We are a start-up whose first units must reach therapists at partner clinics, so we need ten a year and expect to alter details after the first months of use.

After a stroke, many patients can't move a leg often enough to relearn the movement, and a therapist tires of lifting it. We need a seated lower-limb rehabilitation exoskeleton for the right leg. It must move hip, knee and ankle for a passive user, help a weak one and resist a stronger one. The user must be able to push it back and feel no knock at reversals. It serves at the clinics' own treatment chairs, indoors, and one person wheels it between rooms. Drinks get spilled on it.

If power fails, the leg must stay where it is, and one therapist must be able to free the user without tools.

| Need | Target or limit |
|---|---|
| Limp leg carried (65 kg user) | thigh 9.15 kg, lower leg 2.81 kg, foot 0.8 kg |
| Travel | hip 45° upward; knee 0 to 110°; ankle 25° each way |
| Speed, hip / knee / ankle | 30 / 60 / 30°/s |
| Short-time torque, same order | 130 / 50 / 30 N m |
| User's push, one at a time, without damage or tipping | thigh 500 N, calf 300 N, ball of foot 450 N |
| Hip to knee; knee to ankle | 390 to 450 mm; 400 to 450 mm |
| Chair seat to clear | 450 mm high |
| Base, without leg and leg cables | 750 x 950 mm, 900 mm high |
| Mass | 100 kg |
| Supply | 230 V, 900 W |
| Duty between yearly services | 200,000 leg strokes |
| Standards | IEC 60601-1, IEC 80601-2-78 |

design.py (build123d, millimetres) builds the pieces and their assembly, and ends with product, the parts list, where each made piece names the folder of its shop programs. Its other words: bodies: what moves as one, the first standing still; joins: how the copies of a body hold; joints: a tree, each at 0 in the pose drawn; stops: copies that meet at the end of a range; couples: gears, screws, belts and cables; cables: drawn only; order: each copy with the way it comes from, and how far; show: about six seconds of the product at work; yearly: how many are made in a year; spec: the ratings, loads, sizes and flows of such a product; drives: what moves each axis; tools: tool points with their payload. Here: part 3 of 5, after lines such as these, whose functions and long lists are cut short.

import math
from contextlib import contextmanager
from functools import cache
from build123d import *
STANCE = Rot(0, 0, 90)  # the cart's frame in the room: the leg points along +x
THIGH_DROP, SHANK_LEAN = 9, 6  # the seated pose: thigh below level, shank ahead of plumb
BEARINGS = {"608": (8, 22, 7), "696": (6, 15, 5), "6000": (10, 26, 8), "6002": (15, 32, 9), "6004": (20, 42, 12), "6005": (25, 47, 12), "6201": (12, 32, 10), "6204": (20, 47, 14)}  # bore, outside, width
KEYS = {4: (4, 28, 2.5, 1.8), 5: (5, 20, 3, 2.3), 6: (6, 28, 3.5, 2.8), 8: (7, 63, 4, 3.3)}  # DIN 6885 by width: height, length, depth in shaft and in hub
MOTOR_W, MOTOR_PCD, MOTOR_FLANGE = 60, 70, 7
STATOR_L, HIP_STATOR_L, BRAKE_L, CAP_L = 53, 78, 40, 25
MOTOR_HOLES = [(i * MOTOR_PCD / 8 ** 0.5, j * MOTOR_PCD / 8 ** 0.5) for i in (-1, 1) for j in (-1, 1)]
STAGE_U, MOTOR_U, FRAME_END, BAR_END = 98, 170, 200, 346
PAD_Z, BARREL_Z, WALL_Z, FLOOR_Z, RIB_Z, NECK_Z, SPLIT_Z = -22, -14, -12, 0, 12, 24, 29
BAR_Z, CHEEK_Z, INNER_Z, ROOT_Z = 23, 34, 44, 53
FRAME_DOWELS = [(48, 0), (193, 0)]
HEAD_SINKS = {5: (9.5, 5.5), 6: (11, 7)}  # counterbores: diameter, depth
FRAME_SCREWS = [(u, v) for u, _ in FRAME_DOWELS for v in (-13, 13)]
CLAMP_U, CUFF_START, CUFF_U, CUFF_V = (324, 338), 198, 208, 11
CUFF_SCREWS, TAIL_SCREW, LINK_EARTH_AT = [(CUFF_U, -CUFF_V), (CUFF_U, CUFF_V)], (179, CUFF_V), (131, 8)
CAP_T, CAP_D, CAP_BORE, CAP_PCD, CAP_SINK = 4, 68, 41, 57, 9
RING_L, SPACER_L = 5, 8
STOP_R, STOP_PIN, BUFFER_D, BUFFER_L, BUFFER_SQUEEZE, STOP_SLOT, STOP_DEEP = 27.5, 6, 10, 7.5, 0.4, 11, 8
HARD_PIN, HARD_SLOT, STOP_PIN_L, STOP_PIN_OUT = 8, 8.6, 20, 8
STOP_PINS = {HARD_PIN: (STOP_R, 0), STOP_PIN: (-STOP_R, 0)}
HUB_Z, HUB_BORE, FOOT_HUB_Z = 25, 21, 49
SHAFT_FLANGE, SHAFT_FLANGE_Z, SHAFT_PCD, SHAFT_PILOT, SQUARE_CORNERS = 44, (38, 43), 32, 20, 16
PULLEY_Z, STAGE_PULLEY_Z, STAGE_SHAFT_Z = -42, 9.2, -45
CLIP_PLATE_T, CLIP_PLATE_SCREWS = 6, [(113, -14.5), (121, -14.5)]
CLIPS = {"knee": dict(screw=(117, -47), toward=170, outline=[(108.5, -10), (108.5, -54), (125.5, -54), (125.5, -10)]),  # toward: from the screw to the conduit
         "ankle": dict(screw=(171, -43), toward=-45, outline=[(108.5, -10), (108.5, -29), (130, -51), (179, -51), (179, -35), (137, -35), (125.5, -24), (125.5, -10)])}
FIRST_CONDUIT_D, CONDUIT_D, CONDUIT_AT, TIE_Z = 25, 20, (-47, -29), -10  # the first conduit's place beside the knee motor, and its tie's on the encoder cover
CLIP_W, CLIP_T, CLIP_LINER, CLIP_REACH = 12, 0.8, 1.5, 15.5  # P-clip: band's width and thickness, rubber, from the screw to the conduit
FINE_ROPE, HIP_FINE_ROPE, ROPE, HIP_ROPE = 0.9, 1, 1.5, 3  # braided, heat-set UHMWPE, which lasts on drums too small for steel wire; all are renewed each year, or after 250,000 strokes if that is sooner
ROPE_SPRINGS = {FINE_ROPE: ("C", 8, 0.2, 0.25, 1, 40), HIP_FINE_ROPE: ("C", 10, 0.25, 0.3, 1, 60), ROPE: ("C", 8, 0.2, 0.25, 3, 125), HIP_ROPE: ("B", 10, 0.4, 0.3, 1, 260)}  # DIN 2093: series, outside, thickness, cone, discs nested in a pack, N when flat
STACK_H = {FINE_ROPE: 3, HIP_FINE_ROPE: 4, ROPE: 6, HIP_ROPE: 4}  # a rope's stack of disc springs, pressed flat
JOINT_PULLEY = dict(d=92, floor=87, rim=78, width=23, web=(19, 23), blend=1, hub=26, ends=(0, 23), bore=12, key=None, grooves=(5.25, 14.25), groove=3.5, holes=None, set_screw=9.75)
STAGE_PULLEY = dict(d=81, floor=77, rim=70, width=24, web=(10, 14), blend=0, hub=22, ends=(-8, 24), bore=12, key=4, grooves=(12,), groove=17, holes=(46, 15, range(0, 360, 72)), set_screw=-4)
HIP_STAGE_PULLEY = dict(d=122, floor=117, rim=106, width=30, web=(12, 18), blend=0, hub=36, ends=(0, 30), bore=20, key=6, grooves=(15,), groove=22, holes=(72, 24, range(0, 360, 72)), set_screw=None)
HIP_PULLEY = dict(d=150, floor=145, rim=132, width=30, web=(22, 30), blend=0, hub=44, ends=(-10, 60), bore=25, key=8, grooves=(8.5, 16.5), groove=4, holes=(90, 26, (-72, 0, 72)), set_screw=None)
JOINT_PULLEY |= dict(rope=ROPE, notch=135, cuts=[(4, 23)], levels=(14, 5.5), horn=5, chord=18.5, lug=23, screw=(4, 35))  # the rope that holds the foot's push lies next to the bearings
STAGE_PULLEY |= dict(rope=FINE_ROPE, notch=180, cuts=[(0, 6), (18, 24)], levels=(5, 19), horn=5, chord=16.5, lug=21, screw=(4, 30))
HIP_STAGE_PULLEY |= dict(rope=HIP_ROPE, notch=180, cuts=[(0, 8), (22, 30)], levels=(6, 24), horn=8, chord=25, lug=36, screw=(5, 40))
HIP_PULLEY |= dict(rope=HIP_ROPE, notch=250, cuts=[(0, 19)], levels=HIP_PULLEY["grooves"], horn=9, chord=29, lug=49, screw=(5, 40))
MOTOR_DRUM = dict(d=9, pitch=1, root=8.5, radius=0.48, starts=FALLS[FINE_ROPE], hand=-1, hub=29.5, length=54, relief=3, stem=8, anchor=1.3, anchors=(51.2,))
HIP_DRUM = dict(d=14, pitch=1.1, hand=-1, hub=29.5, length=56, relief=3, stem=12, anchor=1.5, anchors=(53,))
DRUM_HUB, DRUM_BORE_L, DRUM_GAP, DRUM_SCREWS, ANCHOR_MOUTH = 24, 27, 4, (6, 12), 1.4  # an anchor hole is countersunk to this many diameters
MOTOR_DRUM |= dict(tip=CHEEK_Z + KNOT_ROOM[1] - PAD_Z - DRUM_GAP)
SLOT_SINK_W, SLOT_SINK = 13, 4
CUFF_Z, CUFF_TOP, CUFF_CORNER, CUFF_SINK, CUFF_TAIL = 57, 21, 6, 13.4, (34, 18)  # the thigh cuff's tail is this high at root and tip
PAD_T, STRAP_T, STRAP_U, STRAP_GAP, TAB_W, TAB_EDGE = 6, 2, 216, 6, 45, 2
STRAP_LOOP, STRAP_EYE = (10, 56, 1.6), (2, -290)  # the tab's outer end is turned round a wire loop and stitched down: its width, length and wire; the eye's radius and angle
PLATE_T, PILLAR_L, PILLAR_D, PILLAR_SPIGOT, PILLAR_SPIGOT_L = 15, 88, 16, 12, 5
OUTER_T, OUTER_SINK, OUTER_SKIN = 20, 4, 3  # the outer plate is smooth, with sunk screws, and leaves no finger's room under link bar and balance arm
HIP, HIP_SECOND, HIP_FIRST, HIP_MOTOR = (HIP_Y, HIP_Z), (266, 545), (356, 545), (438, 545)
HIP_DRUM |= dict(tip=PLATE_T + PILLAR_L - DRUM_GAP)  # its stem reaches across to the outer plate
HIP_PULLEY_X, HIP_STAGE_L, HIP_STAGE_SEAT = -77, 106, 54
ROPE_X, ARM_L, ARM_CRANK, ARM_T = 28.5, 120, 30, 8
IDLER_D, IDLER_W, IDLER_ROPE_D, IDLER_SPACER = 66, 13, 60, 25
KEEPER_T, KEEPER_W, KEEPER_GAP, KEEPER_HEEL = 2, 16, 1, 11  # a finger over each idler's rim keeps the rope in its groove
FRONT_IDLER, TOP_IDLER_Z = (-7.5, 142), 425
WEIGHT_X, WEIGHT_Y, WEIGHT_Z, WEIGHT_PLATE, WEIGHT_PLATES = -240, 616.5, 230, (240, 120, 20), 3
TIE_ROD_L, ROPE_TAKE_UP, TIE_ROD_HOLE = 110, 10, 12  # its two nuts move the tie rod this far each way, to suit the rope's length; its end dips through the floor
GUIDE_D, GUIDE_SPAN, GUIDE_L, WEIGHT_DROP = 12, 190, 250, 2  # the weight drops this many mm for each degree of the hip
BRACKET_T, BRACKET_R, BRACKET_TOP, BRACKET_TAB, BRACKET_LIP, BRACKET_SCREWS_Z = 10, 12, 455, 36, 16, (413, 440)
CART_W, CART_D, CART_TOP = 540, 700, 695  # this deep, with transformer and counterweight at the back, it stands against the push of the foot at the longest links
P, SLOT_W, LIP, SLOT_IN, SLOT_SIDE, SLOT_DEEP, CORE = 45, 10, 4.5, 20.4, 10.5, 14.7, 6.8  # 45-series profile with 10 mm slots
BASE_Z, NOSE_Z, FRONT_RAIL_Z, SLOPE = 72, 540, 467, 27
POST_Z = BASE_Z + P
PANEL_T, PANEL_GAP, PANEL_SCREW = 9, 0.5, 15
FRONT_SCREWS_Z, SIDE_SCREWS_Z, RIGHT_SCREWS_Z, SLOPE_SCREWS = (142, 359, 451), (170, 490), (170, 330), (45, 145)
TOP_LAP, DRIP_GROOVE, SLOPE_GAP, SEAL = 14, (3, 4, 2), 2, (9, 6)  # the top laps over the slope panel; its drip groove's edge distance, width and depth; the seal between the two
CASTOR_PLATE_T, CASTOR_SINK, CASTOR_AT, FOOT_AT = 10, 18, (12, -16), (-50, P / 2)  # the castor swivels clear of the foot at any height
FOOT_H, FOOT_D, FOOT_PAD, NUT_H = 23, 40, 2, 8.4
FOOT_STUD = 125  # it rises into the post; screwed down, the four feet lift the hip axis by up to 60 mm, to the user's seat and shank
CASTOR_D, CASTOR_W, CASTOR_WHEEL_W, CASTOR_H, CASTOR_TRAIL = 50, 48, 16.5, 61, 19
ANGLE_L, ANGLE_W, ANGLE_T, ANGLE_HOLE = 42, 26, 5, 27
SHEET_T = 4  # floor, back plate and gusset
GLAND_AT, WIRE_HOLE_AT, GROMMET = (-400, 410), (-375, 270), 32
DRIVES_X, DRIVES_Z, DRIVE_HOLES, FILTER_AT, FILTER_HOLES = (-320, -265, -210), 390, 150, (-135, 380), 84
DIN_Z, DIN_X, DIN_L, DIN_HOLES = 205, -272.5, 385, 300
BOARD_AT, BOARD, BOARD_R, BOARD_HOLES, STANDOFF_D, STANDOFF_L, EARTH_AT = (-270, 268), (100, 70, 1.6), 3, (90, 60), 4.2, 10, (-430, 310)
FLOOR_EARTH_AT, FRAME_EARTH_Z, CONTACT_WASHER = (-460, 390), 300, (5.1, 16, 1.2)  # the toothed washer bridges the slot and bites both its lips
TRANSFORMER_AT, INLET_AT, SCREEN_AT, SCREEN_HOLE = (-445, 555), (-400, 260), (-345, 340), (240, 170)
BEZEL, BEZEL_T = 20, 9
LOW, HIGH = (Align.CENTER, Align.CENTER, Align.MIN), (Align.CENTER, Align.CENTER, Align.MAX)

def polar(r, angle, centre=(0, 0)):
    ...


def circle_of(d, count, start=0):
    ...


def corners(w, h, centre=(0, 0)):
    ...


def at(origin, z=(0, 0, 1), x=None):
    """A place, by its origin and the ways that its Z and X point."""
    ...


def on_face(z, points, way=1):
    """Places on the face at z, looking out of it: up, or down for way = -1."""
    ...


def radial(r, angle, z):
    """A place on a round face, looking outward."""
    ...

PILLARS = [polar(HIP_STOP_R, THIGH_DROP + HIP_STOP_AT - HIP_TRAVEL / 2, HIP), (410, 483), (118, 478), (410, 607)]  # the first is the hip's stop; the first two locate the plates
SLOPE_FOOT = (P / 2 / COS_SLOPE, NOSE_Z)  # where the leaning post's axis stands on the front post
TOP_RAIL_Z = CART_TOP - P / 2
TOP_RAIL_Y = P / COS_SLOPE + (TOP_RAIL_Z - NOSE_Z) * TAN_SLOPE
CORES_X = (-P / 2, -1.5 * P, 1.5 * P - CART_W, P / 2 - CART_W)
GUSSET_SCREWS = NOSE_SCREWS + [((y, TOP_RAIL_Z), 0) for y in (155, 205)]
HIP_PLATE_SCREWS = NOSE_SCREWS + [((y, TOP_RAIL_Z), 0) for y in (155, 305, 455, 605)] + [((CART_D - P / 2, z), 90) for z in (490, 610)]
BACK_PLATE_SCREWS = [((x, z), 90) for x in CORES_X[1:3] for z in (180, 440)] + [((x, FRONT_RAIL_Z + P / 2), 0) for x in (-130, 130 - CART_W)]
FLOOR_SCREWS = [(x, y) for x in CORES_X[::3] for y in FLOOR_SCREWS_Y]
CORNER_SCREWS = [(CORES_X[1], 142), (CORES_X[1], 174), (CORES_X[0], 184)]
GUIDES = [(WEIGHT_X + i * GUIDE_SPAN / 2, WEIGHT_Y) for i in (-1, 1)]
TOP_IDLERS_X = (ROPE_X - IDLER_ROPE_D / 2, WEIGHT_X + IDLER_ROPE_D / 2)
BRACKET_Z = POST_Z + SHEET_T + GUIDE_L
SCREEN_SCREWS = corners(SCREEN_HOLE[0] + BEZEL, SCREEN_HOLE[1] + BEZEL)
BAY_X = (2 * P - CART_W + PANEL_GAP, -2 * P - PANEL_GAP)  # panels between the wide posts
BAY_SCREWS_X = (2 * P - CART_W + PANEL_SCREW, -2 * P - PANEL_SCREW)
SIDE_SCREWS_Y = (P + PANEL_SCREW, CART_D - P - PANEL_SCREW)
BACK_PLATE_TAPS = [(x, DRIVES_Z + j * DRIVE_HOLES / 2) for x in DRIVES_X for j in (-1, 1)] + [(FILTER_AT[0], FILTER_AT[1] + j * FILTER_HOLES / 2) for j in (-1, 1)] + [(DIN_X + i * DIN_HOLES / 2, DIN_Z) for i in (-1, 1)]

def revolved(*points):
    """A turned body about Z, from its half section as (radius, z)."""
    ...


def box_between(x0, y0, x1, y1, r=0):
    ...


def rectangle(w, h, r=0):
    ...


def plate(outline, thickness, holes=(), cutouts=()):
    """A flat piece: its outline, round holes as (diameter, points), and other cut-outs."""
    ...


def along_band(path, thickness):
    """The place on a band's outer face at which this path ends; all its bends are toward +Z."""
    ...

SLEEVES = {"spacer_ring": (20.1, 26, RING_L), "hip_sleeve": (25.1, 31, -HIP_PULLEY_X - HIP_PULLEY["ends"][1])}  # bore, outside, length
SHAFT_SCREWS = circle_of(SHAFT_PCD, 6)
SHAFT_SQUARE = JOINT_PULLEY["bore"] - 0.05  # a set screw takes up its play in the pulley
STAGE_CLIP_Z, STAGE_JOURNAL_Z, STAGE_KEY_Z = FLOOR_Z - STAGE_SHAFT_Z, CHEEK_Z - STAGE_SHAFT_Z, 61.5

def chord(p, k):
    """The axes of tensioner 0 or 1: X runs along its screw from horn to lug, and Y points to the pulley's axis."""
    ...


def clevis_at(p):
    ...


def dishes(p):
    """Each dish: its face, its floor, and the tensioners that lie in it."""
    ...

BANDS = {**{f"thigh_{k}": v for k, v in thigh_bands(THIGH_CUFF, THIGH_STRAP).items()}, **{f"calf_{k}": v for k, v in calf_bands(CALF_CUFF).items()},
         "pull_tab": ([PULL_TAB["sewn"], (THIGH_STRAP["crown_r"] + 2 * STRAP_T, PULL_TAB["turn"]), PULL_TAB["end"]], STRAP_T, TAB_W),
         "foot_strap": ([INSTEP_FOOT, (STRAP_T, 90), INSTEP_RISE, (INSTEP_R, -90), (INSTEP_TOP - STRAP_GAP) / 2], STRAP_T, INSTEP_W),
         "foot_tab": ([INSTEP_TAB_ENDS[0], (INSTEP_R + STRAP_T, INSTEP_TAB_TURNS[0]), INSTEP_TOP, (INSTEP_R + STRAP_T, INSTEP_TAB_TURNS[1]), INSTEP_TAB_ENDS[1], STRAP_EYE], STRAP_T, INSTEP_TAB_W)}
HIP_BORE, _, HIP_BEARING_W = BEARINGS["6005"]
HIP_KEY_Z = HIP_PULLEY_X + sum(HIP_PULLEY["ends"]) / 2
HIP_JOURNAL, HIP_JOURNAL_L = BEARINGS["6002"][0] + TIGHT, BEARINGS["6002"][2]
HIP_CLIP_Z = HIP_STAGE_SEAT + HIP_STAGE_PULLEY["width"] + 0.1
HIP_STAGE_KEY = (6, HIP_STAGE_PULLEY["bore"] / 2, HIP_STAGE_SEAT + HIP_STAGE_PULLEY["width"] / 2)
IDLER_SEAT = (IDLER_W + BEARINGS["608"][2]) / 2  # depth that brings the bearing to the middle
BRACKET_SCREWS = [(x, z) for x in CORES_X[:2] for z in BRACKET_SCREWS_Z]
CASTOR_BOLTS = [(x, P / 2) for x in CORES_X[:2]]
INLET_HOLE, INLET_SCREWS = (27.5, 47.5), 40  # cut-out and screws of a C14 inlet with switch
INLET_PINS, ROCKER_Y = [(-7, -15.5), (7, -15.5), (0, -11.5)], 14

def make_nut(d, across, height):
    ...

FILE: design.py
def make_plug(w, h, t):
    """A mated plug and socket with their latch; the wires leave along Y."""
    with BuildPart() as plug:
        Box(w, h, t)
        Box(w - 3, h + 8, t - 3)
        with Locations((0, 0, t / 2)):
            Box(w / 4, h / 2, 2.5, align=LOW)
    return plug.part


CLIP_RISE = CONDUIT_D / 2 + CLIP_LINER + CLIP_T  # of the conduit's axis over the P-clip's foot


def make_clip_band():
    """The conduit runs along Y over the origin, and the screw stands on X."""
    with BuildPart() as band:
        with BuildSketch(Plane.XZ):
            with Locations((0, CLIP_RISE)):
                Circle(CLIP_RISE)
            add(box_between(0, 0, CLIP_REACH + CLIP_W / 2, 2 * CLIP_T))
            with Locations((0, CLIP_RISE)):
                Circle(CLIP_RISE - CLIP_T, mode=Mode.SUBTRACT)
        extrude(amount=CLIP_W / 2, both=True)
        fillet(band.edges().filter_by(Axis.Z).group_by(Axis.X)[-1], 0.4 * CLIP_W)
        with Locations((CLIP_REACH, 0)):
            Hole(5.3 / 2, 2 * CLIP_T + 1)
    return band.part


def make_clip_liner():
    with BuildPart() as liner:
        with BuildSketch(Plane.XZ):
            with Locations((0, CLIP_RISE)):
                Circle(CLIP_RISE - CLIP_T)
                Circle(CONDUIT_D / 2, mode=Mode.SUBTRACT)
        extrude(amount=CLIP_W / 2 + 1.2, both=True)
    return liner.part


def make_strap_loop():
    width, length, wire = STRAP_LOOP
    with BuildPart() as loop:
        path = rectangle(width - wire, length - wire, 0.7 * wire).wire()
        with BuildSketch(Plane(path @ 0, z_dir=path % 0)):
            Circle(wire / 2)
        sweep(path=path)
    return loop.part


def make_cable_tie():
    """One loop round the motor's encoder cover and its outlet, the other round the conduit, with the head between."""
    r, flat = MOTOR_W / 2, MOTOR_W / 2 - 10.5
    with BuildSketch() as motor_loop:
        Polygon((r, -flat), (r, flat), (flat, r + 0.1), (12, r + 10), (-12, r + 10), (-flat, r + 0.1), (-r, flat), (-r, -flat), (-flat, -r), (flat, -r), align=None)
        make_hull()
    with BuildSketch() as loops:
        offset(motor_loop.sketch, 1.3, mode=Mode.ADD)
        with Locations(CONDUIT_AT):
            Circle(FIRST_CONDUIT_D / 2 + 1.3)
        with Locations((-r - 3, -flat - 1.7)):
            Rectangle(10, 8, rotation=30)
        add(motor_loop.sketch, mode=Mode.SUBTRACT)
    return plate(loops.sketch, 4.8, [(FIRST_CONDUIT_D, [CONDUIT_AT])])


def hammer_head():
    """The part of a twist-in fitting that lies in the slot, which runs along X, with the lips' underside at z = 0."""
    with BuildPart() as head:
        with BuildSketch(Plane.YZ):
            Polygon((-9.75, 0), (-9.75, -3.5), (-7.25, -6), (7.25, -6), (9.75, -3.5), (9.75, 0), align=None)
        extrude(amount=4.9, both=True)
        with BuildSketch() as plan:
            Rectangle(9.8, 19.5)
            fillet([v for v in plan.vertices() if v.X * v.Y > 0], 4.4)  # two corners are round, so that it turns one way
        extrude(amount=-6, mode=Mode.INTERSECT)
    return head.part


def make_hammer_nut(d):
    with BuildPart() as nut:
        add(hammer_head())
        with BuildSketch() as neck:
            Rectangle(9.8, 9.8)
            fillet([v for v in neck.vertices() if v.X * v.Y > 0], 4.4)
        extrude(amount=2.5)
        Hole(d / 2)
    return nut.part


def make_panel_block():
    with BuildPart() as block:
        add(hammer_head())
        Cylinder(4.9, LIP, align=LOW)
        with Locations((0, 0, LIP)):
            Box(20, P - 2 * PANEL_T, 24, align=LOW)
        with Locations(at((0, 0, LIP + PANEL_SCREW), (0, 1, 0))):
            Hole(6 / 2)
    return block.part


def make_corner_bracket():
    with BuildPart() as angle:
        with BuildSketch(Plane.XZ):
            Polygon((0, 0), (ANGLE_L, 0), (ANGLE_L, ANGLE_T), (ANGLE_T, ANGLE_L), (0, ANGLE_L), align=None)
        extrude(amount=ANGLE_W / 2, both=True)
        with Locations((ANGLE_T, 0, ANGLE_T)):
            Box(ANGLE_L, ANGLE_W - 6, ANGLE_L, align=(Align.MIN, Align.CENTER, Align.MIN), mode=Mode.SUBTRACT)
        with Locations((ANGLE_HOLE, 0, 0), at((0, 0, ANGLE_HOLE), (1, 0, 0))):
            Hole(7 / 2, ANGLE_T)
    return angle.part


def make_castor_stem():
    with BuildPart() as stem:
        add(revolved((0, -25.5), (4, -25.5), (4, 0), (5, 0), (5, 14), (4, 15), (0, 15)))
        with BuildSketch():
            RegularPolygon(8, 6, major_radius=False)
        extrude(amount=-3)
    return stem.part


CASTOR_AXLE = (CASTOR_TRAIL, 0, CASTOR_D / 2 - CASTOR_H)


def make_castor_hood():
    gap = CASTOR_W - 2 * CASTOR_WHEEL_W
    with BuildPart() as hood:
        with BuildSketch(Plane.XZ):
            with Locations(CASTOR_AXLE[::2]):
                Circle(CASTOR_D / 2 + 3)
                Rectangle(3 * CASTOR_D, 3 * CASTOR_D, rotation=35, align=(Align.CENTER, Align.MAX), mode=Mode.SUBTRACT)
        extrude(amount=CASTOR_W / 2 - 0.5, both=True)
        fillet(hood.edges().filter_by(GeomType.CIRCLE), 1.5)
        with Locations((0, 0, -3.2)):  # the boss that turns on the stem
            Cylinder(gap / 2 + 1.5, CASTOR_D / 2, align=HIGH)
        with Locations(at(CASTOR_AXLE, (0, 1, 0))):
            Cylinder(0.3 * CASTOR_D, gap)
            with Locations((0, 0, -(CASTOR_W + gap) / 4), (0, 0, (CASTOR_W + gap) / 4)):
                Cylinder(CASTOR_D / 2 + 1, CASTOR_WHEEL_W, mode=Mode.SUBTRACT)
            Cylinder(3, CASTOR_W - 8)
        Cylinder(4.1, 25.7, align=HIGH, mode=Mode.SUBTRACT)
    return hood.part


def make_castor_wheel(side):
    face = at((CASTOR_TRAIL, side * CASTOR_W / 2, CASTOR_AXLE[2]), (0, side, 0))
    with BuildPart() as wheel:
        with Locations(face):
            Cylinder(CASTOR_D / 2, CASTOR_WHEEL_W - 0.3, align=HIGH)
            fillet(wheel.edges().filter_by(GeomType.CIRCLE), 2.5)
            Cylinder(0.36 * CASTOR_D, 1.5, align=HIGH, mode=Mode.SUBTRACT)
            Cylinder(0.12 * CASTOR_D, 3, align=HIGH)
        with Locations(face * Pos(0, 0, -3.9)):
            Cylinder(3.1, CASTOR_WHEEL_W, align=HIGH, mode=Mode.SUBTRACT)
    return wheel.part


def make_foot_stud():
    """The top of its hexagon is z = 0."""
    with BuildPart() as stud:
        add(revolved((0, -12), (3.5, -12), (3.5, -5), (5, -5), (5, FOOT_STUD - 0.9), (4.1, FOOT_STUD), (0, FOOT_STUD)))
        with BuildSketch():
            RegularPolygon(6.5, 6, major_radius=False)
        extrude(amount=-5)
        with Locations((0, 0, -12)):
            Sphere(6)
    return stud.part


def make_foot_base():
    with BuildPart() as base:
        add(revolved((0, FOOT_PAD - FOOT_H), (FOOT_D / 2, FOOT_PAD - FOOT_H), (FOOT_D / 2, FOOT_PAD + 3.6 - FOOT_H), (10.2, -11.5), (8.6, -9.1), (0, -9.1)))
        fillet(base.edges().filter_by(GeomType.CIRCLE).group_by(SortBy.RADIUS)[-1].sort_by(Axis.Z)[-1], 1.4)
        with Locations((0, 0, -12)):
            Sphere(6.1, mode=Mode.SUBTRACT)
    return base.part


def make_foot_pad():
    return revolved((0, -FOOT_H), (FOOT_D / 2 - 1, -FOOT_H), (FOOT_D / 2 - 1, FOOT_PAD - FOOT_H), (0, FOOT_PAD - FOOT_H))


def make_top_seal():
    """A D-section along X, on its sticky back; it is drawn free, a third of its height into the top panel."""
    width, height = SEAL
    with BuildPart() as seal:
        with BuildSketch(Plane.YZ):
            with Locations((0, height - width / 2)):
                Circle(width / 2)
                Rectangle(width, width, align=(Align.CENTER, Align.MAX))
            add(box_between(-width, 0, width, height + 1), mode=Mode.INTERSECT)
        extrude(amount=BAY_X[1] - BAY_X[0])
    return seal.part


def make_bumper():
    return revolved((0, -11), (3, -11), (3, 0), (12.5, 0), (12.5, 12), (9.5, 15), (0, 15))


def make_eye_nut():
    with BuildPart() as eye:
        Cone(12.5, 11, 11, align=LOW)
        with Locations(at((0, 0, 23), (0, 1, 0))):
            Torus(17.5, 4.9)
        Cylinder(5, 13, align=LOW, mode=Mode.SUBTRACT)
    return eye.part


def make_bush():
    """It is sold oversize for its H7 seat, and drawn as it sits there"""
    return revolved((6.05, -11), (7, -11), (7, 0), (10, 0), (10, 1), (6.05, 1))


def make_tee_nut():
    return revolved((2.5, -6.8), (3.25, -6.8), (3.25, 0), (8.5, 0), (8.5, 1.2), (2.5, 1.2))


def make_gland():
    with BuildPart() as gland:
        add(revolved((12.75, -17), (16, -17), (16, 0), (15.6, 0), (15.6, 14), (17, 14), (17, 30), (14.5, 35), (12.75, 35)))
        add(make_nut(FIRST_CONDUIT_D + 0.5, 36, 8))
    return gland.part


def make_grommet():
    r = GROMMET / 2
    return revolved((r - 3, -2.5), (r - 0.5, -2.5), (r + 1.2, 0), (r, 0), (r, SHEET_T), (r + 3, SHEET_T), (r + 3, SHEET_T + 2), (r - 3, SHEET_T + 2))


def make_earth_lug():
    with BuildPart() as lug:
        add(plate(box_between(-5, -5, 5, 12, 4.9), 0.8, [(5.3, [(0, 0)])]))
        with Locations(at((0, 8, 2.2), (0, 1, 0))):
            Cylinder(2.2, 10, align=LOW)
    return lug.part


def make_servo_drive():
    with BuildPart() as drive:
        add(plate(rectangle(40, DRIVE_HOLES + 12), 4, [(4.5, [(0, -DRIVE_HOLES / 2), (0, DRIVE_HOLES / 2)])]))
        Box(40, DRIVE_HOLES - 16, 125, align=LOW)
        with Locations((14, 0, 60)):  # cooling fins
            with GridLocations(5, 0, 2, 1):
                Box(2.5, DRIVE_HOLES - 16, 100, mode=Mode.SUBTRACT)
        with Locations((-10, 35, 125), (-10, -35, 125), (10, 35, 125), (10, -35, 125)):  # plugs: mains, motor, bus, encoder
            Box(12, 36, 10, align=LOW)
    return drive.part


def make_mains_filter():
    with BuildPart() as part:
        add(plate(rectangle(50, FILTER_HOLES + 12, 4), 1, [(4.5, [(0, -FILTER_HOLES / 2), (0, FILTER_HOLES / 2)])]))
        add(plate(rectangle(50, FILTER_HOLES - 16, 3), 30))
    return part.part


def make_din_rail():
    half = [(13.5, 0), (13.5, 6.5), (17.5, 6.5), (17.5, 7.5), (12.5, 7.5), (12.5, 1)]  # EN 60715 top-hat rail 35 x 7.5
    with BuildPart() as rail:
        with BuildSketch(Plane.YZ):
            Polygon(*half, *[(-y, z) for y, z in half[::-1]], align=None)
        extrude(amount=DIN_L / 2, both=True)
        with Locations((-DIN_HOLES / 2, 0), (DIN_HOLES / 2, 0)):
            Hole(4.5 / 2)
    return rail.part


def make_din_unit(width, depth):
    """A unit that clips on the top-hat rail, with terminals on both shoulders."""
    half = [(0, 7.5), (17.6, 7.5), (17.6, 6.4), (15, 6.4), (15, 4), (45, 4), (45, depth - 18), (22.5, depth - 18), (22.5, depth), (0, depth)]
    with BuildPart() as unit:
        with BuildSketch(Plane.YZ):
            Polygon(*half[1:-1], *[(-y, z) for y, z in half[-2:0:-1]], align=None)
        extrude(amount=width / 2, both=True)
        with Locations((0, 0, depth - 18)):
            with GridLocations(11, 70, int(width / 11), 2):
                Hole(2.5, 4)
    return unit.part


def make_transformer():
    with BuildPart() as core:
        Cylinder(80, 70, align=LOW)
        fillet(core.edges().filter_by(GeomType.CIRCLE), 15)
        Cylinder(4, 22, align=LOW, mode=Mode.SUBTRACT)
    return core.part


def make_inlet():
    w, h = INLET_HOLE
    with BuildPart() as inlet:
        with BuildSketch():
            RectangleRounded(31, h + 4, 2)
            with GridLocations(INLET_SCREWS, 0, 2, 1):
                Circle(5)
            make_hull()
        extrude(amount=3)
        with BuildSketch():
            RectangleRounded(w - 0.4, h - 0.4, 2.3)
        extrude(amount=-24)
        with BuildSketch(Plane.XY.offset(3)):
            Polygon((-12.3, -21.8), (12.3, -21.8), (12.3, -10.2), (7.3, -5.2), (-7.3, -5.2), (-12.3, -10.2), align=None)
        extrude(amount=-16.5, mode=Mode.SUBTRACT)
        with Locations(*[(*p, -14) for p in INLET_PINS]):
            Box(2, 4, 15.5, align=LOW)
        with Locations(*[(*p, -24) for p in INLET_PINS + corners(8, 7, (0, ROCKER_Y))]):  # the tabs
            Box(0.8, 4.8, 16)
        with Locations((0, ROCKER_Y, 3)):
            Box(19.2, 13, 18, mode=Mode.SUBTRACT)
        with Locations((-INLET_SCREWS / 2, 0, 3), (INLET_SCREWS / 2, 0, 3)):
            CounterSinkHole(1.7, 3.2)
        with BuildSketch(Plane.XY.offset(3)):  # the fuse drawer
            with Locations((0, 0.3)):
                Rectangle(24, 8)
                Rectangle(23, 7, mode=Mode.SUBTRACT)
            with Locations((0, -2.7)):
                Rectangle(7, 2)
        extrude(amount=-1.5, mode=Mode.SUBTRACT)
    return inlet.part


def make_rocker():
    with BuildPart() as rocker:
        with BuildSketch(Plane.XZ):
            Polygon((-8.8, 3.2), (0, 1.8), (8.8, 3.2), (8.2, -3), (-8.2, -3), align=None)
        extrude(amount=6.3, both=True)
    return rocker.part


def make_screen():
    w, h = SCREEN_HOLE
    with BuildPart() as screen:
        add(plate(rectangle(w + 2 * BEZEL, h + 2 * BEZEL, 6), BEZEL_T))
        with BuildSketch():
            RectangleRounded(w - 1, h - 1, 4)
        extrude(amount=-40)
        with Locations((0, 0, BEZEL_T)):
            Box(w - 20, h - 30, 1.6, mode=Mode.SUBTRACT)
        with Locations(*SCREEN_SCREWS):
            Cylinder(4 / 2, BEZEL_T - 1, align=LOW, mode=Mode.SUBTRACT)
    return screen.part


def make_stop_body():
    with BuildPart() as body:
        add(revolved((0, -13), (11, -13), (11, 0), (14.75, 0), (14.75, 11), (9.17, 11), (9.17, 5), (0, 5)))
        fillet(body.edges().filter_by(GeomType.CIRCLE).group_by(Axis.Z)[-1].sort_by(SortBy.RADIUS)[-1], 1.2)
    return body.part


def make_stop_head():
    with BuildPart() as head:
        with Locations((0, 0, 39)):
            Cylinder(20, 19, align=HIGH)
        fillet(head.edges().group_by(Axis.Z)[-1], 9.5)
        fillet(head.edges().group_by(Axis.Z)[0], 1.5)
        with Locations((0, 0, 10.2)):
            Cylinder(9.02, 26, align=LOW)
    return head.part


def make_stop_contacts():
    with BuildPart() as contacts:
        with Locations((0, 0, -19)):
            add(plate(rectangle(29.5, 29.5, 2), 6))
            with GridLocations(10, 0, 2, 1):
                Box(9.7, 38, 28, align=HIGH)
        with Locations(*[(*p, -39) for p in corners(10, 38)]):  # the wires go in at the blocks' ends
            Box(4.5, 12, 4.5, mode=Mode.SUBTRACT)
    return contacts.part


def make_push_button():
    return revolved((0, -38), (9, -38), (9, -16), (11, -16), (11, 0), (13, 0), (12, 3), (9, 3), (9, 4), (0, 4))


def make_shrouded_button():
    """Its cap lies 14 below the shroud's edge, so that only a finger that means to can press it."""
    return revolved((0, -38), (9, -38), (9, -16), (11, -16), (11, 0), (15, 0), (15, 18), (13, 18), (13, 3), (9, 3), (9, 4), (0, 4))


def make_release_selector():
    """Its knob is fixed, so that no key has to be found."""
    with BuildPart() as switch:
        add(revolved((0, -45), (10, -45), (10, -16), (11, -16), (11, 0), (14, 0), (13, 5), (11, 5), (11, 8), (0, 8)))
        with Locations((0, 0, 8)):
            Box(6, 21, 12, align=LOW)
    return switch.part


# ======== Putting it together: each copy gets its place, its body and its step in the order of assembly

PLACES, BODIES, JOINS, STEPS, TENSIONERS = {}, {"frame": []}, [], [[]], {}
UP, DOWN, INWARD, OUTWARD, FORWARD, BACK = (0, 0, 1), (0, 0, -1), (1, 0, 0), (-1, 0, 0), (0, -1, 0), (0, 1, 0)


def point(place, *xyz):
    return [round(v, 3) for v in (place * Pos(*xyz)).position]


def way_of(place, way=UP):
    return [round(a - b, 4) for a, b in zip((place * Pos(*way)).position, place.position)]


def in_room(xyz):
    """A point or a way, from the cart's frame."""
    return point(STANCE, *xyz)


def copy_of(name, place, body="frame"):
    PLACES.setdefault(name, []).append(STANCE * place)
    BODIES.setdefault(body, []).append(label := f"{name}-{len(PLACES[name])}")
    return label


def step(copies, way, travel):
    STEPS[-1].append({"put": copies, "from": in_room(way), "travel": travel})


def by_path(copies, *moves):
    STEPS[-1].append({"put": copies, "path": [in_room(move) for move in moves]})


def freedom(name, kind, on, moves, centre, axis, span=None, **more):
    return {"name": name, "type": kind, "on": on, "moves": moves, "at": in_room(centre), "axis": in_room(axis), **({"range": list(span)} if span else {}), **more}


def put(name, places, body="frame", way=UP, travel=40, join=None):
    """Copies that go in at one step. way: where they come from, in the piece's own axes. join: (kind, the copy that they are joined to)."""
    places = places if isinstance(places, list) else [places]
    copies = [copy_of(name, place, body) for place in places]
    step(copies, way_of(places[0], way), travel)
    JOINS.extend([copy, join[1], join[0]] for copy in copies if join)
    return copies[0]


def lay(name, place, body, how="wound"):
    """A rope, strap or tie, which is wound on or closed where it lies."""
    STEPS[-1].append({"put": [copy := copy_of(name, place, body)], "in_place": how})
    return copy


@contextmanager
def built_aside(name, way=None, travel=60, path=None):
    STEPS.append([])
    yield
    steps = STEPS.pop()
    STEPS[-1].append({"group": name, "steps": steps})
    by_path(["@" + name], *path) if path else step(["@" + name], way, travel)


def twist_in(name, face):
    """A hammer nut or panel block under a place on a profile's face, whose X runs along the slot."""
    copy = copy_of(name, face * Pos(0, 0, -LIP))
    step([copy], way_of(face), 15)
    STEPS[-1][-1]["turn"] = {"at": in_room(face.position), "axis": in_room(way_of(face)), "angle": 90}
    return copy


def bearing(name, place, turning, still, way=UP, travel=30):
    """turning and still: the bodies of the inner and the outer ring."""
    rings = [copy_of(f"Bearing {name} inner ring", place, turning), copy_of(f"Bearing {name} outer ring", place, still)]
    step(rings, way_of(place, way), travel)
    return rings


def pressed(*pairs):
    JOINS.extend([a, b, "press"] for a, b in pairs)


def link(centre, angle):
    """A link's frame: Z along the joint axis from x = 0, X at this angle from +y toward +z."""
    return at((0, *centre), INWARD, (0, *polar(1, angle)))


def key_on(shaft, r, z, width, body):
    put(f"Key {width}", shaft * radial(r - KEYS[width][2], 0, z), body, travel=12)


def spring_stack(rope):
    series, outside, _, _, nested, _ = ROPE_SPRINGS[rope]
    return f"Disc springs {series}{outside}" + ", nested" * (nested > 1)


def pulley_with_tensioners(name, p, place, body, way, travel, rope=None):
    """Builds a pulley aside and slides it on its shaft. Each clevis and its springs are laid into the dish, and the draw screw goes in through the rim."""
    d, length = p["screw"]
    with built_aside(f"{body} {name.lower()}", way_of(place, way), travel):
        wheel = put(name, place, body)
        TENSIONERS[wheel] = []
        for face, floor, tensioners in dishes(p):
            for k in tensioners:
                axes = place * chord(p, k)
                on_screw = lambda x: axes * at((x, 0, 0), (1, 0, 0), UP)
                springs, clevis = copy_of(spring_stack(rope or p["rope"]), on_screw(p["lug"]), body), copy_of(f"Clevis M{d}", on_screw(clevis_at(p)), body)
                for copy in (springs, clevis):
                    step([copy], way_of(place, DOWN if floor > face else UP), 35)
                put(f"Cap screw M{d}x{length}, thread lock", on_screw(p["lug"] + STACK_H[p["rope"]]), body, travel=length + 25)
                TENSIONERS[wheel].append((clevis, axes, body))
    return wheel


def set_screw_on(p, place, seat, body):
    put("Set screw M4x5, thread lock", place * radial(seat + 5, 0, p["set_screw"]), body)


def lay_ropes(name, place, body, wheel):
    """Winds a stage's two ropes, and pins their eyes in the pulley's clevises."""
    rope = lay(name, place, body)
    for clevis, axes, turning in TENSIONERS[wheel]:
        JOINS.append([clevis, lay(f"{name} end", axes, turning, "threaded"), "linked"])
    return rope


def motor(prefix, drum_name, sizes, place, stator_l, body, rotor_body):
    """A servo motor with its drum and the drum's tip bearing, screwed to a flange face; returns stator, rotor and drum."""
    rear, tip = -MOTOR_FLANGE - stator_l, DRUM_GAP + sizes["tip"]
    with built_aside(rotor_body, way_of(place, DOWN), tip + 15):
        parts = [copy_of(f"{prefix} {part}", place * Pos(0, 0, z), body) for part, z in (("flange", 0), ("stator", rear), ("brake", rear - BRAKE_L), ("encoder", rear - BRAKE_L))]
        rotor = copy_of(f"{prefix} rotor", place, rotor_body)
        step([*parts, rotor], way_of(place), 40)
        with built_aside(f"{rotor_body} drum", way_of(place), 40):
            drum = put(drum_name, place * Pos(0, 0, DRUM_GAP), rotor_body)
            pressed((bearing("696", place * Pos(0, 0, tip), rotor_body, body)[0], drum))
        put("Set screw M4x8, thread lock", [place * radial(DRUM_HUB / 2, 0, DRUM_GAP + z) for z in DRUM_SCREWS], rotor_body, travel=15)
    put("Cap screw M5x16", [place * p for p in on_face(-MOTOR_FLANGE, MOTOR_HOLES, -1)], body, travel=140)
    return parts[1], rotor, drum


def link_earth(unit):
    return unit * on_face(WALL_Z, [LINK_EARTH_AT], -1)[0]


def drive_unit(joint, unit, body, motor_turn):
    """Knee or ankle: frame, link bar, bearings, first rope stage and motor."""
    stage, stage_body = unit * Pos(STAGE_U, 0) * Rot(0, 0, 90), f"{joint} stage"
    driven = {"knee": "shank root", "ankle": "foot"}[joint]
    frame = put("Drive frame", unit, body)
    hard_pin, pin = [put(name, unit * Pos(*STOP_PINS[d], NECK_Z + STOP_PIN_OUT - STOP_PIN_L), body, join=("press", frame)) for name, d in (("Hard stop pin", HARD_PIN), ("Stop pin", STOP_PIN))]
    put("Stop buffer", unit * Pos(*STOP_PINS[STOP_PIN], NECK_Z + 0.5), body, join=("press", pin))
    width = BEARINGS["6204"][2]
    first = bearing("6004", unit * Pos(0, 0, BARREL_Z + width + SPACER_L), driven, body, DOWN, 50)
    put("Inner spacer", unit * Pos(0, 0, BARREL_Z + width), driven, DOWN)
    second = bearing("6204", unit * Pos(0, 0, BARREL_Z), driven, body, DOWN)
    put("Bearing cap", unit * on_face(BARREL_Z, [(0, 0)], -1)[0], body)
    put("Countersunk screw M4x10", [unit * p for p in on_face(BARREL_Z - CAP_T, circle_of(CAP_PCD, 3, 60), -1)], body)
    on_shaft, on_wheel = stage * Pos(0, 0, STAGE_SHAFT_Z), stage * Pos(0, 0, STAGE_PULLEY_Z)
    with built_aside(stage_body, way_of(unit), 80):
        shaft = put("Stage shaft", on_shaft, stage_body)
        outer = bearing("6201", stage * Pos(0, 0, FLOOR_Z - BEARINGS["6201"][2]), stage_body, body, UP, 55)
        put("Circlip 12", stage * Pos(0, 0, FLOOR_Z + 0.05), stage_body, travel=50, join=("snap", shaft))
        key_on(on_shaft, STAGE_PULLEY["bore"] / 2, STAGE_KEY_Z, 4, stage_body)
        wheel = pulley_with_tensioners("Stage pulley", STAGE_PULLEY, on_wheel, stage_body, UP, 50)
        set_screw_on(STAGE_PULLEY, on_wheel, STAGE_PULLEY["bore"] / 2 + KEYS[4][0] - KEYS[4][2], stage_body)
        inner = bearing("6000", stage * Pos(0, 0, CHEEK_Z), stage_body, body)
    put("Dowel 5x16", [unit * Pos(*p, SPLIT_Z - 8) for p in FRAME_DOWELS], body, join=("press", frame))
    put("Link bar", unit, body, travel=30)
    put("Cap screw M5x20", [unit * p for p in on_face(INNER_Z - HEAD_SINKS[5][1], FRAME_SCREWS)], body)
    earth_point(link_earth(unit), "Button screw M5x12", body)
    stator, rotor, drum = motor("Motor", "Motor drum", MOTOR_DRUM, unit * Pos(MOTOR_U, 0, PAD_Z) * Rot(0, 0, motor_turn), STATOR_L, body, f"{joint} rotor")
    pressed((outer[0], shaft), (inner[0], shaft))
    return dict(unit=unit, body=body, driven=driven, hard_pin=hard_pin, rings=(first[0], second[0]), shaft=shaft, wheel=wheel, stator=stator, rotor=rotor, drum=drum)


def joint_on(drive, place, hub_name):
    """The driven hub with its shaft, the joint pulley, and both rope stages."""
    body, unit = drive["driven"], drive["unit"]
    with built_aside(f"{body} on its shaft", way_of(place), 90):
        shaft = put("Joint shaft", place, body)
        drive["hub"] = put(hub_name, place, body, DOWN, 100)
        put("Cap screw M5x16, 12.9", [place * p for p in on_face(SHAFT_FLANGE_Z[1], SHAFT_SCREWS)], body)
        put("Spacer ring", place * Pos(0, 0, HUB_Z - RING_L), body, DOWN, 75)
    put("Spacer ring", place * Pos(0, 0, BARREL_Z - RING_L), body, DOWN)
    drive["pulley"] = pulley_with_tensioners("Joint pulley", JOINT_PULLEY, place * Pos(0, 0, PULLEY_Z), body, DOWN, 40)
    put("Washer 5x20", place * on_face(PULLEY_Z, [(0, 0)], -1)[0], body)
    put("Button screw M5x12, thread lock", place * on_face(PULLEY_Z - 1.5, [(0, 0)], -1)[0], body)
    set_screw_on(JOINT_PULLEY, place * Pos(0, 0, PULLEY_Z), SHAFT_SQUARE / 2, body)
    drive["ropes"] = (lay_ropes("Joint rope", unit * Pos(0, 0, PULLEY_Z + JOINT_PULLEY["grooves"][-1]), drive["body"], drive["pulley"]),
                      lay_ropes("Motor rope", unit * Pos(STAGE_U, 0, STAGE_PULLEY_Z + STAGE_PULLEY["grooves"][-1]), drive["body"], drive["wheel"]))
    pressed(*[(ring, shaft) for ring in drive["rings"]])


def length_clamp(unit, body):
    """Two screws on washers draw the link bar into its root's channel; returns the screws."""
    for name, z in (("Washer M6", 0), ("Button screw M6x16", 1.6)):
        put(name, [unit * p for p in on_face(ROOT_Z - SLOT_SINK + z, [(u, 0) for u in CLAMP_U])], body)
    return BODIES[body][-2:]

def conduit_clip(joint, unit, body):
    """The P-clip is closed round the conduit and bolted to its plate, and the plate is then screwed to the drive frame."""
    face = unit * at((*CLIPS[joint]["screw"], WALL_Z - CLIP_PLATE_T), DOWN, (*polar(-1, CLIPS[joint]["toward"]), 0))
    with built_aside(f"{joint} clip", way_of(face), 20):
        put(f"{joint.capitalize()} clip plate", unit * Pos(0, 0, WALL_Z - CLIP_PLATE_T), body)
        step([copy_of(f"P-clip {part}", face * Pos(-CLIP_REACH, 0), body) for part in ("band", "liner")], way_of(face), 30)
        put("Nut M5", face * Pos(0, 0, 2 * CLIP_T) * Rot(0, 0, 30), body, (*polar(1, -30), 0), 20)
        put("Button screw M5x14, thread lock", face * on_face(-CLIP_PLATE_T, [(0, 0)], -1)[0], body, travel=20)
    put("Button screw M4x12", [unit * p for p in on_face(WALL_Z - CLIP_PLATE_T, CLIP_PLATE_SCREWS, -1)], body, travel=15)


def earth_point(face, fastener, body="frame"):
    for name, out in (("Earth lock washer", 0), ("Earth lug", 0.6), (fastener, 1.4)):
        put(name, face * Pos(0, 0, out), body)


def cuff(limb, c, unit, body, screws, sewn):
    """The strap is bonded to the cuff; its tab is sewn to one end and closes on the other by hook and loop. 
    sewn: how many flats and bends before the strap's end the tab begins. Returns the tab and its place."""
    start, path = unit * at((CUFF_START, CUFF_TOP, CUFF_Z), UP, (0, -1, 0)), BANDS[f"{limb.lower()}_strap"][0]
    put("Cuff block", unit * Pos(CUFF_U, 0, INNER_Z), body)
    for p in screws[len(CUFF_SCREWS):]:
        put("Cuff spacer", unit * Pos(*p, INNER_Z), body)
    shell = put(f"{limb} cuff", start, body)
    put("Countersunk screw M6x30", [unit * p for p in on_face(CUFF_Z + c["t"], screws)], body, travel=35)
    put(f"{limb} pad", start * Pos(0, 0, c["t"]), body, (-0.707, 0, 0.707), 20, ("glue", shell))
    gap = start * Pos(0, STRAP_U - CUFF_START, -STRAP_T) * along_band(path[:path.index(2 * CUFF_TOP)], STRAP_T).inverse()
    strap, place = lay(f"{limb} strap", gap, body), gap * along_band(path[:-sewn], STRAP_T) * Pos(0, TAB_EDGE, -STRAP_T)
    JOINS.append([strap, shell, "glue"])
    return put(f"{limb} tab", place, body, (0.707, 0, -0.707), 60, ("sew", strap)), place


def screwed_to_slots(name, place, screw_name, thickness, screws, way=UP, travel=40):
    """A flat piece over hammer nuts. screws: ((x, y), the slot's angle) in the piece's axes, whose z = 0 lies on the profiles."""
    for p, angle in screws:
        twist_in("Hammer nut M6", place * Location((*p, 0), (0, 0, angle)))
    copy = put(name, place, "frame", way, travel)
    put(screw_name, [place * Pos(*p, thickness) for p, _ in screws])
    return copy


def bracket_face(corner, along, out):
    return at(Vector(corner) + Vector(along) * ANGLE_HOLE, out, along)


def bracket_screw(face, *way_out):
    by_path([copy_of("Button screw M6x16", face * Pos(0, 0, ANGLE_T))], way_of(face, (0, 0, 18)), *(way_out or [way_of(face, (40, 0, 30))]))


def corner_bracket(corner, a, b, legs=2):
    """A bracket whose legs run along a and b, screwed by its first leg or by both."""
    faces = [bracket_face(corner, a, b), bracket_face(corner, b, a)][:legs]
    for face in faces:
        twist_in("Hammer nut M6", face)
    put("Corner bracket", at(corner, b, a), way=(0.707, 0, 0.707), travel=20)
    for face in faces:
        bracket_screw(face)


@contextmanager
def upper_side(name, post_name, post_x, rail_x, face, screws, screw_name, grip):
    """A leaning post and a top rail, screwed to their plate on the bench. The whole is lowered onto the front post and a bracket at the rear post, which carry it while its last screws go in.
    face: the x of the cart's side, and the way out of it; grip: what lies under a screw's head."""
    on_posts = [(p, angle) for p, angle in screws if angle == 90]
    on_bars = [screw for screw in screws if screw not in on_posts]
    corner = (rail_x, CART_D - P, CART_TOP - P)
    nut = lambda p, angle: twist_in("Hammer nut M6", at((face[0], *p), face[1], (0, *polar(1, angle))))
    heads = lambda chosen: put(screw_name, [at((face[0] + face[1][0] * grip, *p), face[1]) for p, _ in chosen])
    corner_bracket(corner, DOWN, FORWARD, legs=1)
    for screw in on_posts:
        nut(*screw)
    with built_aside(name, UP, 300):
        put(post_name, at((post_x, *SLOPE_FOOT), (0, *polar(1, 90 - SLOPE)), INWARD))
        put("Top rail", at((rail_x, TOP_RAIL_Y, TOP_RAIL_Z), BACK, INWARD))
        twist_in("Hammer nut M6", bracket_face(corner, FORWARD, DOWN))
        for screw in on_bars:
            nut(*screw)
        yield
        heads(on_bars)
    heads(on_posts)
    bracket_screw(bracket_face(corner, FORWARD, DOWN), (0, -12, -12), Vector(face[1]) * -40, (0, 0, 120))


def panel_blocks(place, screws):
    """Blocks for a panel that lies between two posts, with its inner face at z = 0; screws: the X of its two rows, and the Y of each."""
    for x, way in zip(screws[0], (1, -1)):
        for y in screws[1]:
            face = place * at((x - way * PANEL_SCREW, y, PANEL_T - P / 2), (way, 0, 0), (0, 1, 0))
            twist_in("Panel block", face)


def panel_screws(place, screws):
    put("Button screw M6x16", [place * Pos(x, y, PANEL_T) for x in screws[0] for y in screws[1]])


def idler(k, place, screw_name, wrap):
    """place: on the face that carries it, looking along its axle; wrap: the angle at the middle of the rope's wrap."""
    put("Rope keeper", place * Rot(0, 0, wrap) * Pos(-KEEPER_HEEL, -KEEPER_W / 2), travel=20)
    put("Idler spacer", place * Pos(0, 0, KEEPER_T), travel=20)
    with built_aside(f"idler {k}", way_of(place), 20):
        wheel = put("Idler", place * Pos(0, 0, IDLER_SPACER + IDLER_SEAT - IDLER_W), f"idler {k}")
        pressed((bearing("608", place * Pos(0, 0, IDLER_SPACER), "frame", f"idler {k}")[1], wheel))
        put("Bore circlip 22", place * Pos(0, 0, IDLER_SPACER + BEARINGS["608"][2] + 0.05), f"idler {k}", join=("snap", wheel))
    put(screw_name, place * Pos(0, 0, IDLER_SPACER + BEARINGS["608"][2]), travel=50)
    FREE.append(freedom(f"idler {k}", "hinge", "frame", f"idler {k}", point(place, 0, 0, ROPE_X), way_of(place)))


FREE = []  # joints that no motor drives
SIDE, FRONT = link((0, 0), 0), at((0, 0, 0), FORWARD, INWARD)  # the cart's right side as (y, z), its front as (x, z)
ROWS_Y = (P / 2, CART_D - P / 2)

# ---- The cart's frame, its castors and feet
put("Base rail", at((0, ROWS_Y[0], BASE_Z + P / 2), OUTWARD, BACK))
put("Side rail", [at((x, P, BASE_Z + P / 2), BACK, INWARD) for x in CORES_X[::3]])
put("Base rail", at((0, ROWS_Y[1], BASE_Z + P / 2), OUTWARD, BACK), way=(1, 0, 0))
for y, along in ((P, BACK), (CART_D - P, FORWARD)):
    for x, across in ((-P, OUTWARD), (P - CART_W, INWARD)):
        corner_bracket((x, y, BASE_Z + P / 2), along, across)
for name, y in zip(("Front post", "Rear post"), ROWS_Y):
    put(name, [Pos(x, y, POST_Z) for x in (-P, P - CART_W)])
for k, (i, j) in enumerate(((1, 1), (-1, 1), (1, -1), (-1, -1)), 1):
    under, origin = BASE_Z - CASTOR_PLATE_T, (0 if i > 0 else -CART_W, 0 if j > 0 else CART_D)
    spot = lambda p: (origin[0] + i * p[0], origin[1] + j * p[1])
    put("Castor plate" if i == j else "Mirrored castor plate", at((*origin, under if i == j else BASE_Z), (0, 0, i * j), (i, 0, 0)), way=(0, 0, -i * j))
    put("Countersunk screw M8x80", on_face(under, [spot(p) for p in CASTOR_BOLTS], -1), travel=90)
    castor = at((*spot(CASTOR_AT), under), UP, (*polar(1, 140), 0))
    wheels = {f"castor {k} {side} wheel": f"Castor {side} wheel" for side in ("left", "right")}
    step([copy_of("Castor stem", castor), copy_of("Castor hood", castor, f"castor {k}"), *[copy_of(name, castor, body) for body, name in wheels.items()]], DOWN, 90)
    FREE += [freedom(f"castor {k}", "hinge", "frame", f"castor {k}", castor.position, UP), *[freedom(body, "hinge", f"castor {k}", body, point(castor, *CASTOR_AXLE), way_of(castor, BACK)) for body in wheels]]
    with built_aside(f"foot {k}", DOWN, 140):
        step([copy_of(name, Pos(*spot(FOOT_AT), FOOT_H)) for name in ("Foot stud", "Foot base", "Foot pad")], UP, 30)
        put("Nut M10", Pos(*spot(FOOT_AT), under - NUT_H), travel=110)

# ---- The floor, with the transformer and the counterweight on its guides
FLOOR = POST_Z + SHEET_T
for x, y in FLOOR_SCREWS:
    twist_in("Hammer nut M6", at((x, y, POST_Z), UP, BACK))
with built_aside("floor", UP, 600):
    floor_plate = put("Floor plate", Pos(0, 0, POST_Z))
    put("Earth stud", Pos(*FLOOR_EARTH_AT, POST_Z), way=DOWN, join=("press", floor_plate))
    earth_point(Pos(*FLOOR_EARTH_AT, FLOOR), "Nut M5")
    put("Transformer", Pos(*TRANSFORMER_AT, FLOOR))
    put("Washer 8x30", on_face(POST_Z, [TRANSFORMER_AT], -1))
    put("Cap screw M8x20, thread lock", on_face(POST_Z - 1.5, [TRANSFORMER_AT], -1))
    rods = [put("Guide rod", place) for place in on_face(FLOOR, GUIDES)]
    put("Button screw M6x16", on_face(POST_Z, GUIDES, -1))
    for rod, place in zip(rods, on_face(FLOOR, GUIDES)):
        put("Weight buffer", place, travel=GUIDE_L + 10, join=("press", rod))
put("Button screw M6x16", on_face(FLOOR, FLOOR_SCREWS))
FRAME_EARTH = at((CORES_X[2], CART_D - P, FRAME_EARTH_Z), FORWARD, UP)
FRAME_LUG = FRAME_EARTH * Pos(0, 0, CONTACT_WASHER[2])
twist_in("Hammer nut M5", FRAME_EARTH)
put("Earth contact washer", FRAME_EARTH)
earth_point(FRAME_LUG, "Button screw M5x12")
WEIGHT_TOP = WEIGHT_Z + WEIGHT_PLATES * WEIGHT_PLATE[2]
EYE_Z = WEIGHT_TOP + NUT_H + ROPE_TAKE_UP
with built_aside("counterweight", UP, 200):
    stack = [put("Weight plate", Pos(WEIGHT_X, WEIGHT_Y, WEIGHT_Z + k * WEIGHT_PLATE[2]), "counterweight") for k in range(WEIGHT_PLATES)]
    put("Guide bush", on_face(WEIGHT_Z, GUIDES, -1), "counterweight", join=("press", stack[0]))
    put("Guide bush", on_face(WEIGHT_TOP, GUIDES), "counterweight", join=("press", stack[-1]))
    put("Tie rod", Pos(WEIGHT_X, WEIGHT_Y, EYE_Z + 10), "counterweight", travel=150)
    put("Nut M10, thread lock", on_face(WEIGHT_Z, [(WEIGHT_X, WEIGHT_Y)], -1), "counterweight")
    put("Nut M10", on_face(WEIGHT_TOP, [(WEIGHT_X, WEIGHT_Y)]), "counterweight")
    put("Eye nut, thread lock", Pos(WEIGHT_X, WEIGHT_Y, EYE_Z), "counterweight")
BRACKET = FRONT * Pos(0, 0, P - CART_D)
screwed_to_slots("Idler bracket", BRACKET, "Button screw M6x20", BRACKET_T, [(p, 90) for p in BRACKET_SCREWS], (0, 1, 0), 350)
put("Button screw M6x20", on_face(BRACKET_Z + BRACKET_T, GUIDES), travel=350)
screwed_to_slots("Corner plate", FRONT, "Button screw M6x25", PLATE_T, [(p, 90) for p in CORNER_SCREWS])
idler(1, SIDE * Pos(*FRONT_IDLER), "Cap screw M8x45, thread lock", 200)
for k, x, wrap in zip((2, 3), TOP_IDLERS_X, (45, 135)):
    idler(k, BRACKET * Pos(x, TOP_IDLER_Z, BRACKET_T), "Cap screw M8x40, thread lock", wrap)

# ---- The upper frame: both cross rails and the left side
RAIL_ENDS = ((-2 * P, OUTWARD), (2 * P - CART_W, INWARD))
with built_aside("front cross rail", UP, 90):
    put("Cross rail", at((-2 * P, ROWS_Y[0], FRONT_RAIL_Z + P / 2), OUTWARD, BACK))
    for x, across in RAIL_ENDS:
        put("Button screw M8x20", at((x - across[0] * LIP, ROWS_Y[0], FRONT_RAIL_Z + P / 2), -Vector(across)))
put("Cross rail", at((-2 * P, ROWS_Y[1], TOP_RAIL_Z), OUTWARD, BACK), way=(1, 0, 0), travel=60)
for x, across in RAIL_ENDS:
    corner_bracket((x, ROWS_Y[1], CART_TOP - P), across, DOWN)
with upper_side("left side", "Leaning post", P - CART_W, CORES_X[-1], (-CART_W, OUTWARD), GUSSET_SCREWS, "Button screw M6x16", SHEET_T):
    put("Gusset", SIDE * Pos(0, 0, -CART_W - SHEET_T), way=DOWN)

# ---- The electrics, built on their plate
BEHIND = lambda x, z, out=0: at((x, P + SHEET_T + out, z), BACK, OUTWARD)
DIN_UNITS = {"Breaker": (-446, 36, 75), "Contactor": (-404, 45, 80), "Safety relay": (-369, 22.5, 110), "Power supply": (-336, 40, 115), "Battery unit": (-260, 110, 84), "Motion controller": (-144, 120, 75)}  # x, width, depth
for (x, z), angle in BACK_PLATE_SCREWS:
    twist_in("Hammer nut M6", at((x, P, z), BACK, UP if angle else INWARD))
with built_aside("electrics", path=[[0, 28, 0], [-520, 0, 0]]):
    sheet = FRONT * Pos(0, 0, -P - SHEET_T)
    back_plate = put("Back plate", sheet)
    put("Grommet", [sheet * Pos(*p) for p in (GLAND_AT, WIRE_HOLE_AT)], join=("snap", back_plate))
    put("Standoff", [sheet * Pos(*p) for p in corners(*BOARD_HOLES, BOARD_AT)], way=DOWN, join=("press", back_plate))
    put("Brake board", sheet * Pos(*BOARD_AT, STANDOFF_L))
    put("Button screw M3x6", [sheet * Pos(*p, STANDOFF_L + BOARD[2]) for p in corners(*BOARD_HOLES, BOARD_AT)])
    put("Earth stud", BEHIND(*EARTH_AT, -SHEET_T), way=DOWN, join=("press", back_plate))
    earth_point(BEHIND(*EARTH_AT), "Nut M5")
    put("Hip servo drive", BEHIND(DRIVES_X[2], DRIVES_Z))
    put("Servo drive", [BEHIND(x, DRIVES_Z) for x in DRIVES_X[:2]])
    put("Mains filter", BEHIND(*FILTER_AT))
    din_rail = put("Mounting rail", BEHIND(DIN_X, DIN_Z))
    put("Button screw M4x8", [BEHIND(*p, 4) for p in BACK_PLATE_TAPS[:6]])
    put("Button screw M4x6", [BEHIND(*p, 1) for p in BACK_PLATE_TAPS[6:]])
    for name, (x, _, _) in reversed(DIN_UNITS.items()):
        put(name, BEHIND(x, DIN_Z), way=(1, 0, 0), travel=DIN_L + 10, join=("clamp", din_rail))
by_path([copy_of("Button screw M6x16", BEHIND(*p)) for p, _ in BACK_PLATE_SCREWS[:2]], (0, 40, 0), (140, 0, 0))
put("Button screw M6x16", [BEHIND(*p) for p, _ in BACK_PLATE_SCREWS[2:]])

# ---- The right side, with the hip gearbox: motor, first stage, second stage, hip pulley
HIP_LINK, INNER_X = link(HIP, THIGH_DROP), -PILLAR_L - PLATE_T
toward = lambda a, b: math.degrees(math.atan2(b[1] - a[1], b[0] - a[0]))
HIP_STAGES = {"hip second stage": SIDE * Pos(*HIP_SECOND, -PILLAR_L - HIP_JOURNAL_L), "hip first stage": SIDE * on_face(HIP_JOURNAL_L, [HIP_FIRST], -1)[0]}
with upper_side("hip gearbox", "Relieved post", -P, CORES_X[0], (0, INWARD), HIP_PLATE_SCREWS, "Button screw M6x25", OUTER_T - OUTER_SINK):
    outer_plate = put("Hip outer plate", SIDE)
    near = bearing("6005", SIDE * Pos(*HIP), "thigh root", "frame", DOWN)
    pillar = put("Hip pillar", [SIDE * Pos(*p, -PILLAR_L) for p in PILLARS], way=DOWN, travel=20)
    put("Button screw M6x25", [SIDE * p for p in on_face(OUTER_T - OUTER_SINK, PILLARS)])
    hip_buffer = put("Hip buffer", SIDE * Pos(*PILLARS[0], -PILLAR_L), way=DOWN, travel=100, join=("press", pillar))
    hip_shafts = [put("Hip shaft", HIP_LINK, "thigh root", travel=130)]
    put("Hip sleeve", HIP_LINK * Pos(0, 0, -SLEEVES["hip_sleeve"][2]), "thigh root", DOWN, 110)
    key_on(HIP_LINK, HIP_BORE / 2, HIP_KEY_Z, 8, "thigh root")
    hip_wheels = []
    for (body, place), rope in zip(HIP_STAGES.items(), (HIP_ROPE, HIP_FINE_ROPE)):
        with built_aside(body, OUTWARD, 120):
            hip_shafts.append(shaft := put("Hip stage shaft", place, body))
            key_on(place, *HIP_STAGE_KEY[1:], 6, body)
            hip_wheels.append(pulley_with_tensioners("Hip stage pulley", HIP_STAGE_PULLEY, place * Pos(0, 0, HIP_STAGE_SEAT), body, UP, 60, rope))
            put("Circlip 20", place * Pos(0, 0, HIP_CLIP_Z + 0.05), body, join=("snap", shaft))
            for z, way in ((0, DOWN), (HIP_STAGE_L - HIP_JOURNAL_L, UP)):
                pressed((bearing("6002", place * Pos(0, 0, z), body, "frame", way)[0], shaft))
    hip_pulley = pulley_with_tensioners("Hip pulley", HIP_PULLEY, HIP_LINK * Pos(0, 0, HIP_PULLEY_X), "thigh root", DOWN, 100)
    put("Shim 25", HIP_LINK * Pos(0, 0, -PILLAR_L), "thigh root", DOWN)
    with built_aside("hip inner plate", OUTWARD, 30):
        inner_plate = put("Hip inner plate", SIDE * Pos(0, 0, INNER_X))
        far = bearing("6005", SIDE * Pos(*HIP, -PILLAR_L - HIP_BEARING_W), "thigh root", "frame")
    put("Button screw M6x25", [SIDE * p for p in on_face(INNER_X, PILLARS, -1)])
    put("Washer 8x30", HIP_LINK * on_face(-PILLAR_L - HIP_BEARING_W, [(0, 0)], -1)[0], "thigh root")
    put("Cap screw M8x20, thread lock", HIP_LINK * on_face(-PILLAR_L - HIP_BEARING_W - 1.5, [(0, 0)], -1)[0], "thigh root")
    hip_stator, hip_rotor, hip_drum = motor("Hip motor", "Hip drum", HIP_DRUM, SIDE * Pos(*HIP_MOTOR, INNER_X) * Rot(0, 0, 90), HIP_STATOR_L, "frame", "hip rotor")
    lane = HIP_STAGE_SEAT + HIP_STAGE_PULLEY["grooves"][-1] - HIP_JOURNAL_L
    lanes = (HIP_PULLEY_X + HIP_PULLEY["grooves"][-1], lane - PILLAR_L, -lane)
    centres = (HIP, HIP_SECOND, HIP_FIRST, HIP_MOTOR)
    hip_ropes = [lay_ropes(name, link(a, toward(a, b)) * Pos(0, 0, x), "frame", wheel) for name, a, b, x, wheel in zip(("Hip output rope", "Hip stage rope", "Hip motor rope"), centres, centres[1:], lanes, (hip_pulley, *hip_wheels))]
    pressed((near[1], outer_plate), (far[1], inner_plate), (near[0], hip_shafts[0]))

# ---- Panels
SLOPE_FACE = at((0, 0, NOSE_Z), (0, *polar(1, 180 - SLOPE)), INWARD)
FRONT_PANEL, SLOPE_PANEL, RIGHT_PANEL = (place * Pos(0, 0, -PANEL_T) for place in (FRONT, SLOPE_FACE, SIDE))
REAR_FACE, LEFT_FACE = at((-CART_W, CART_D - PANEL_T, 0), BACK, OUTWARD), at((PANEL_T - CART_W, CART_D, 0), OUTWARD, FORWARD)
PANELS = [(FRONT_PANEL, (BAY_SCREWS_X, FRONT_SCREWS_Z)), (SLOPE_PANEL, (BAY_SCREWS_X, SLOPE_SCREWS)), (RIGHT_PANEL, (SIDE_SCREWS_Y, RIGHT_SCREWS_Z)), (REAR_FACE, (BAY_SCREWS_X, SIDE_SCREWS_Z)), (LEFT_FACE, (SIDE_SCREWS_Y, SIDE_SCREWS_Z))]
for face, screws in PANELS:
    panel_blocks(face, screws)
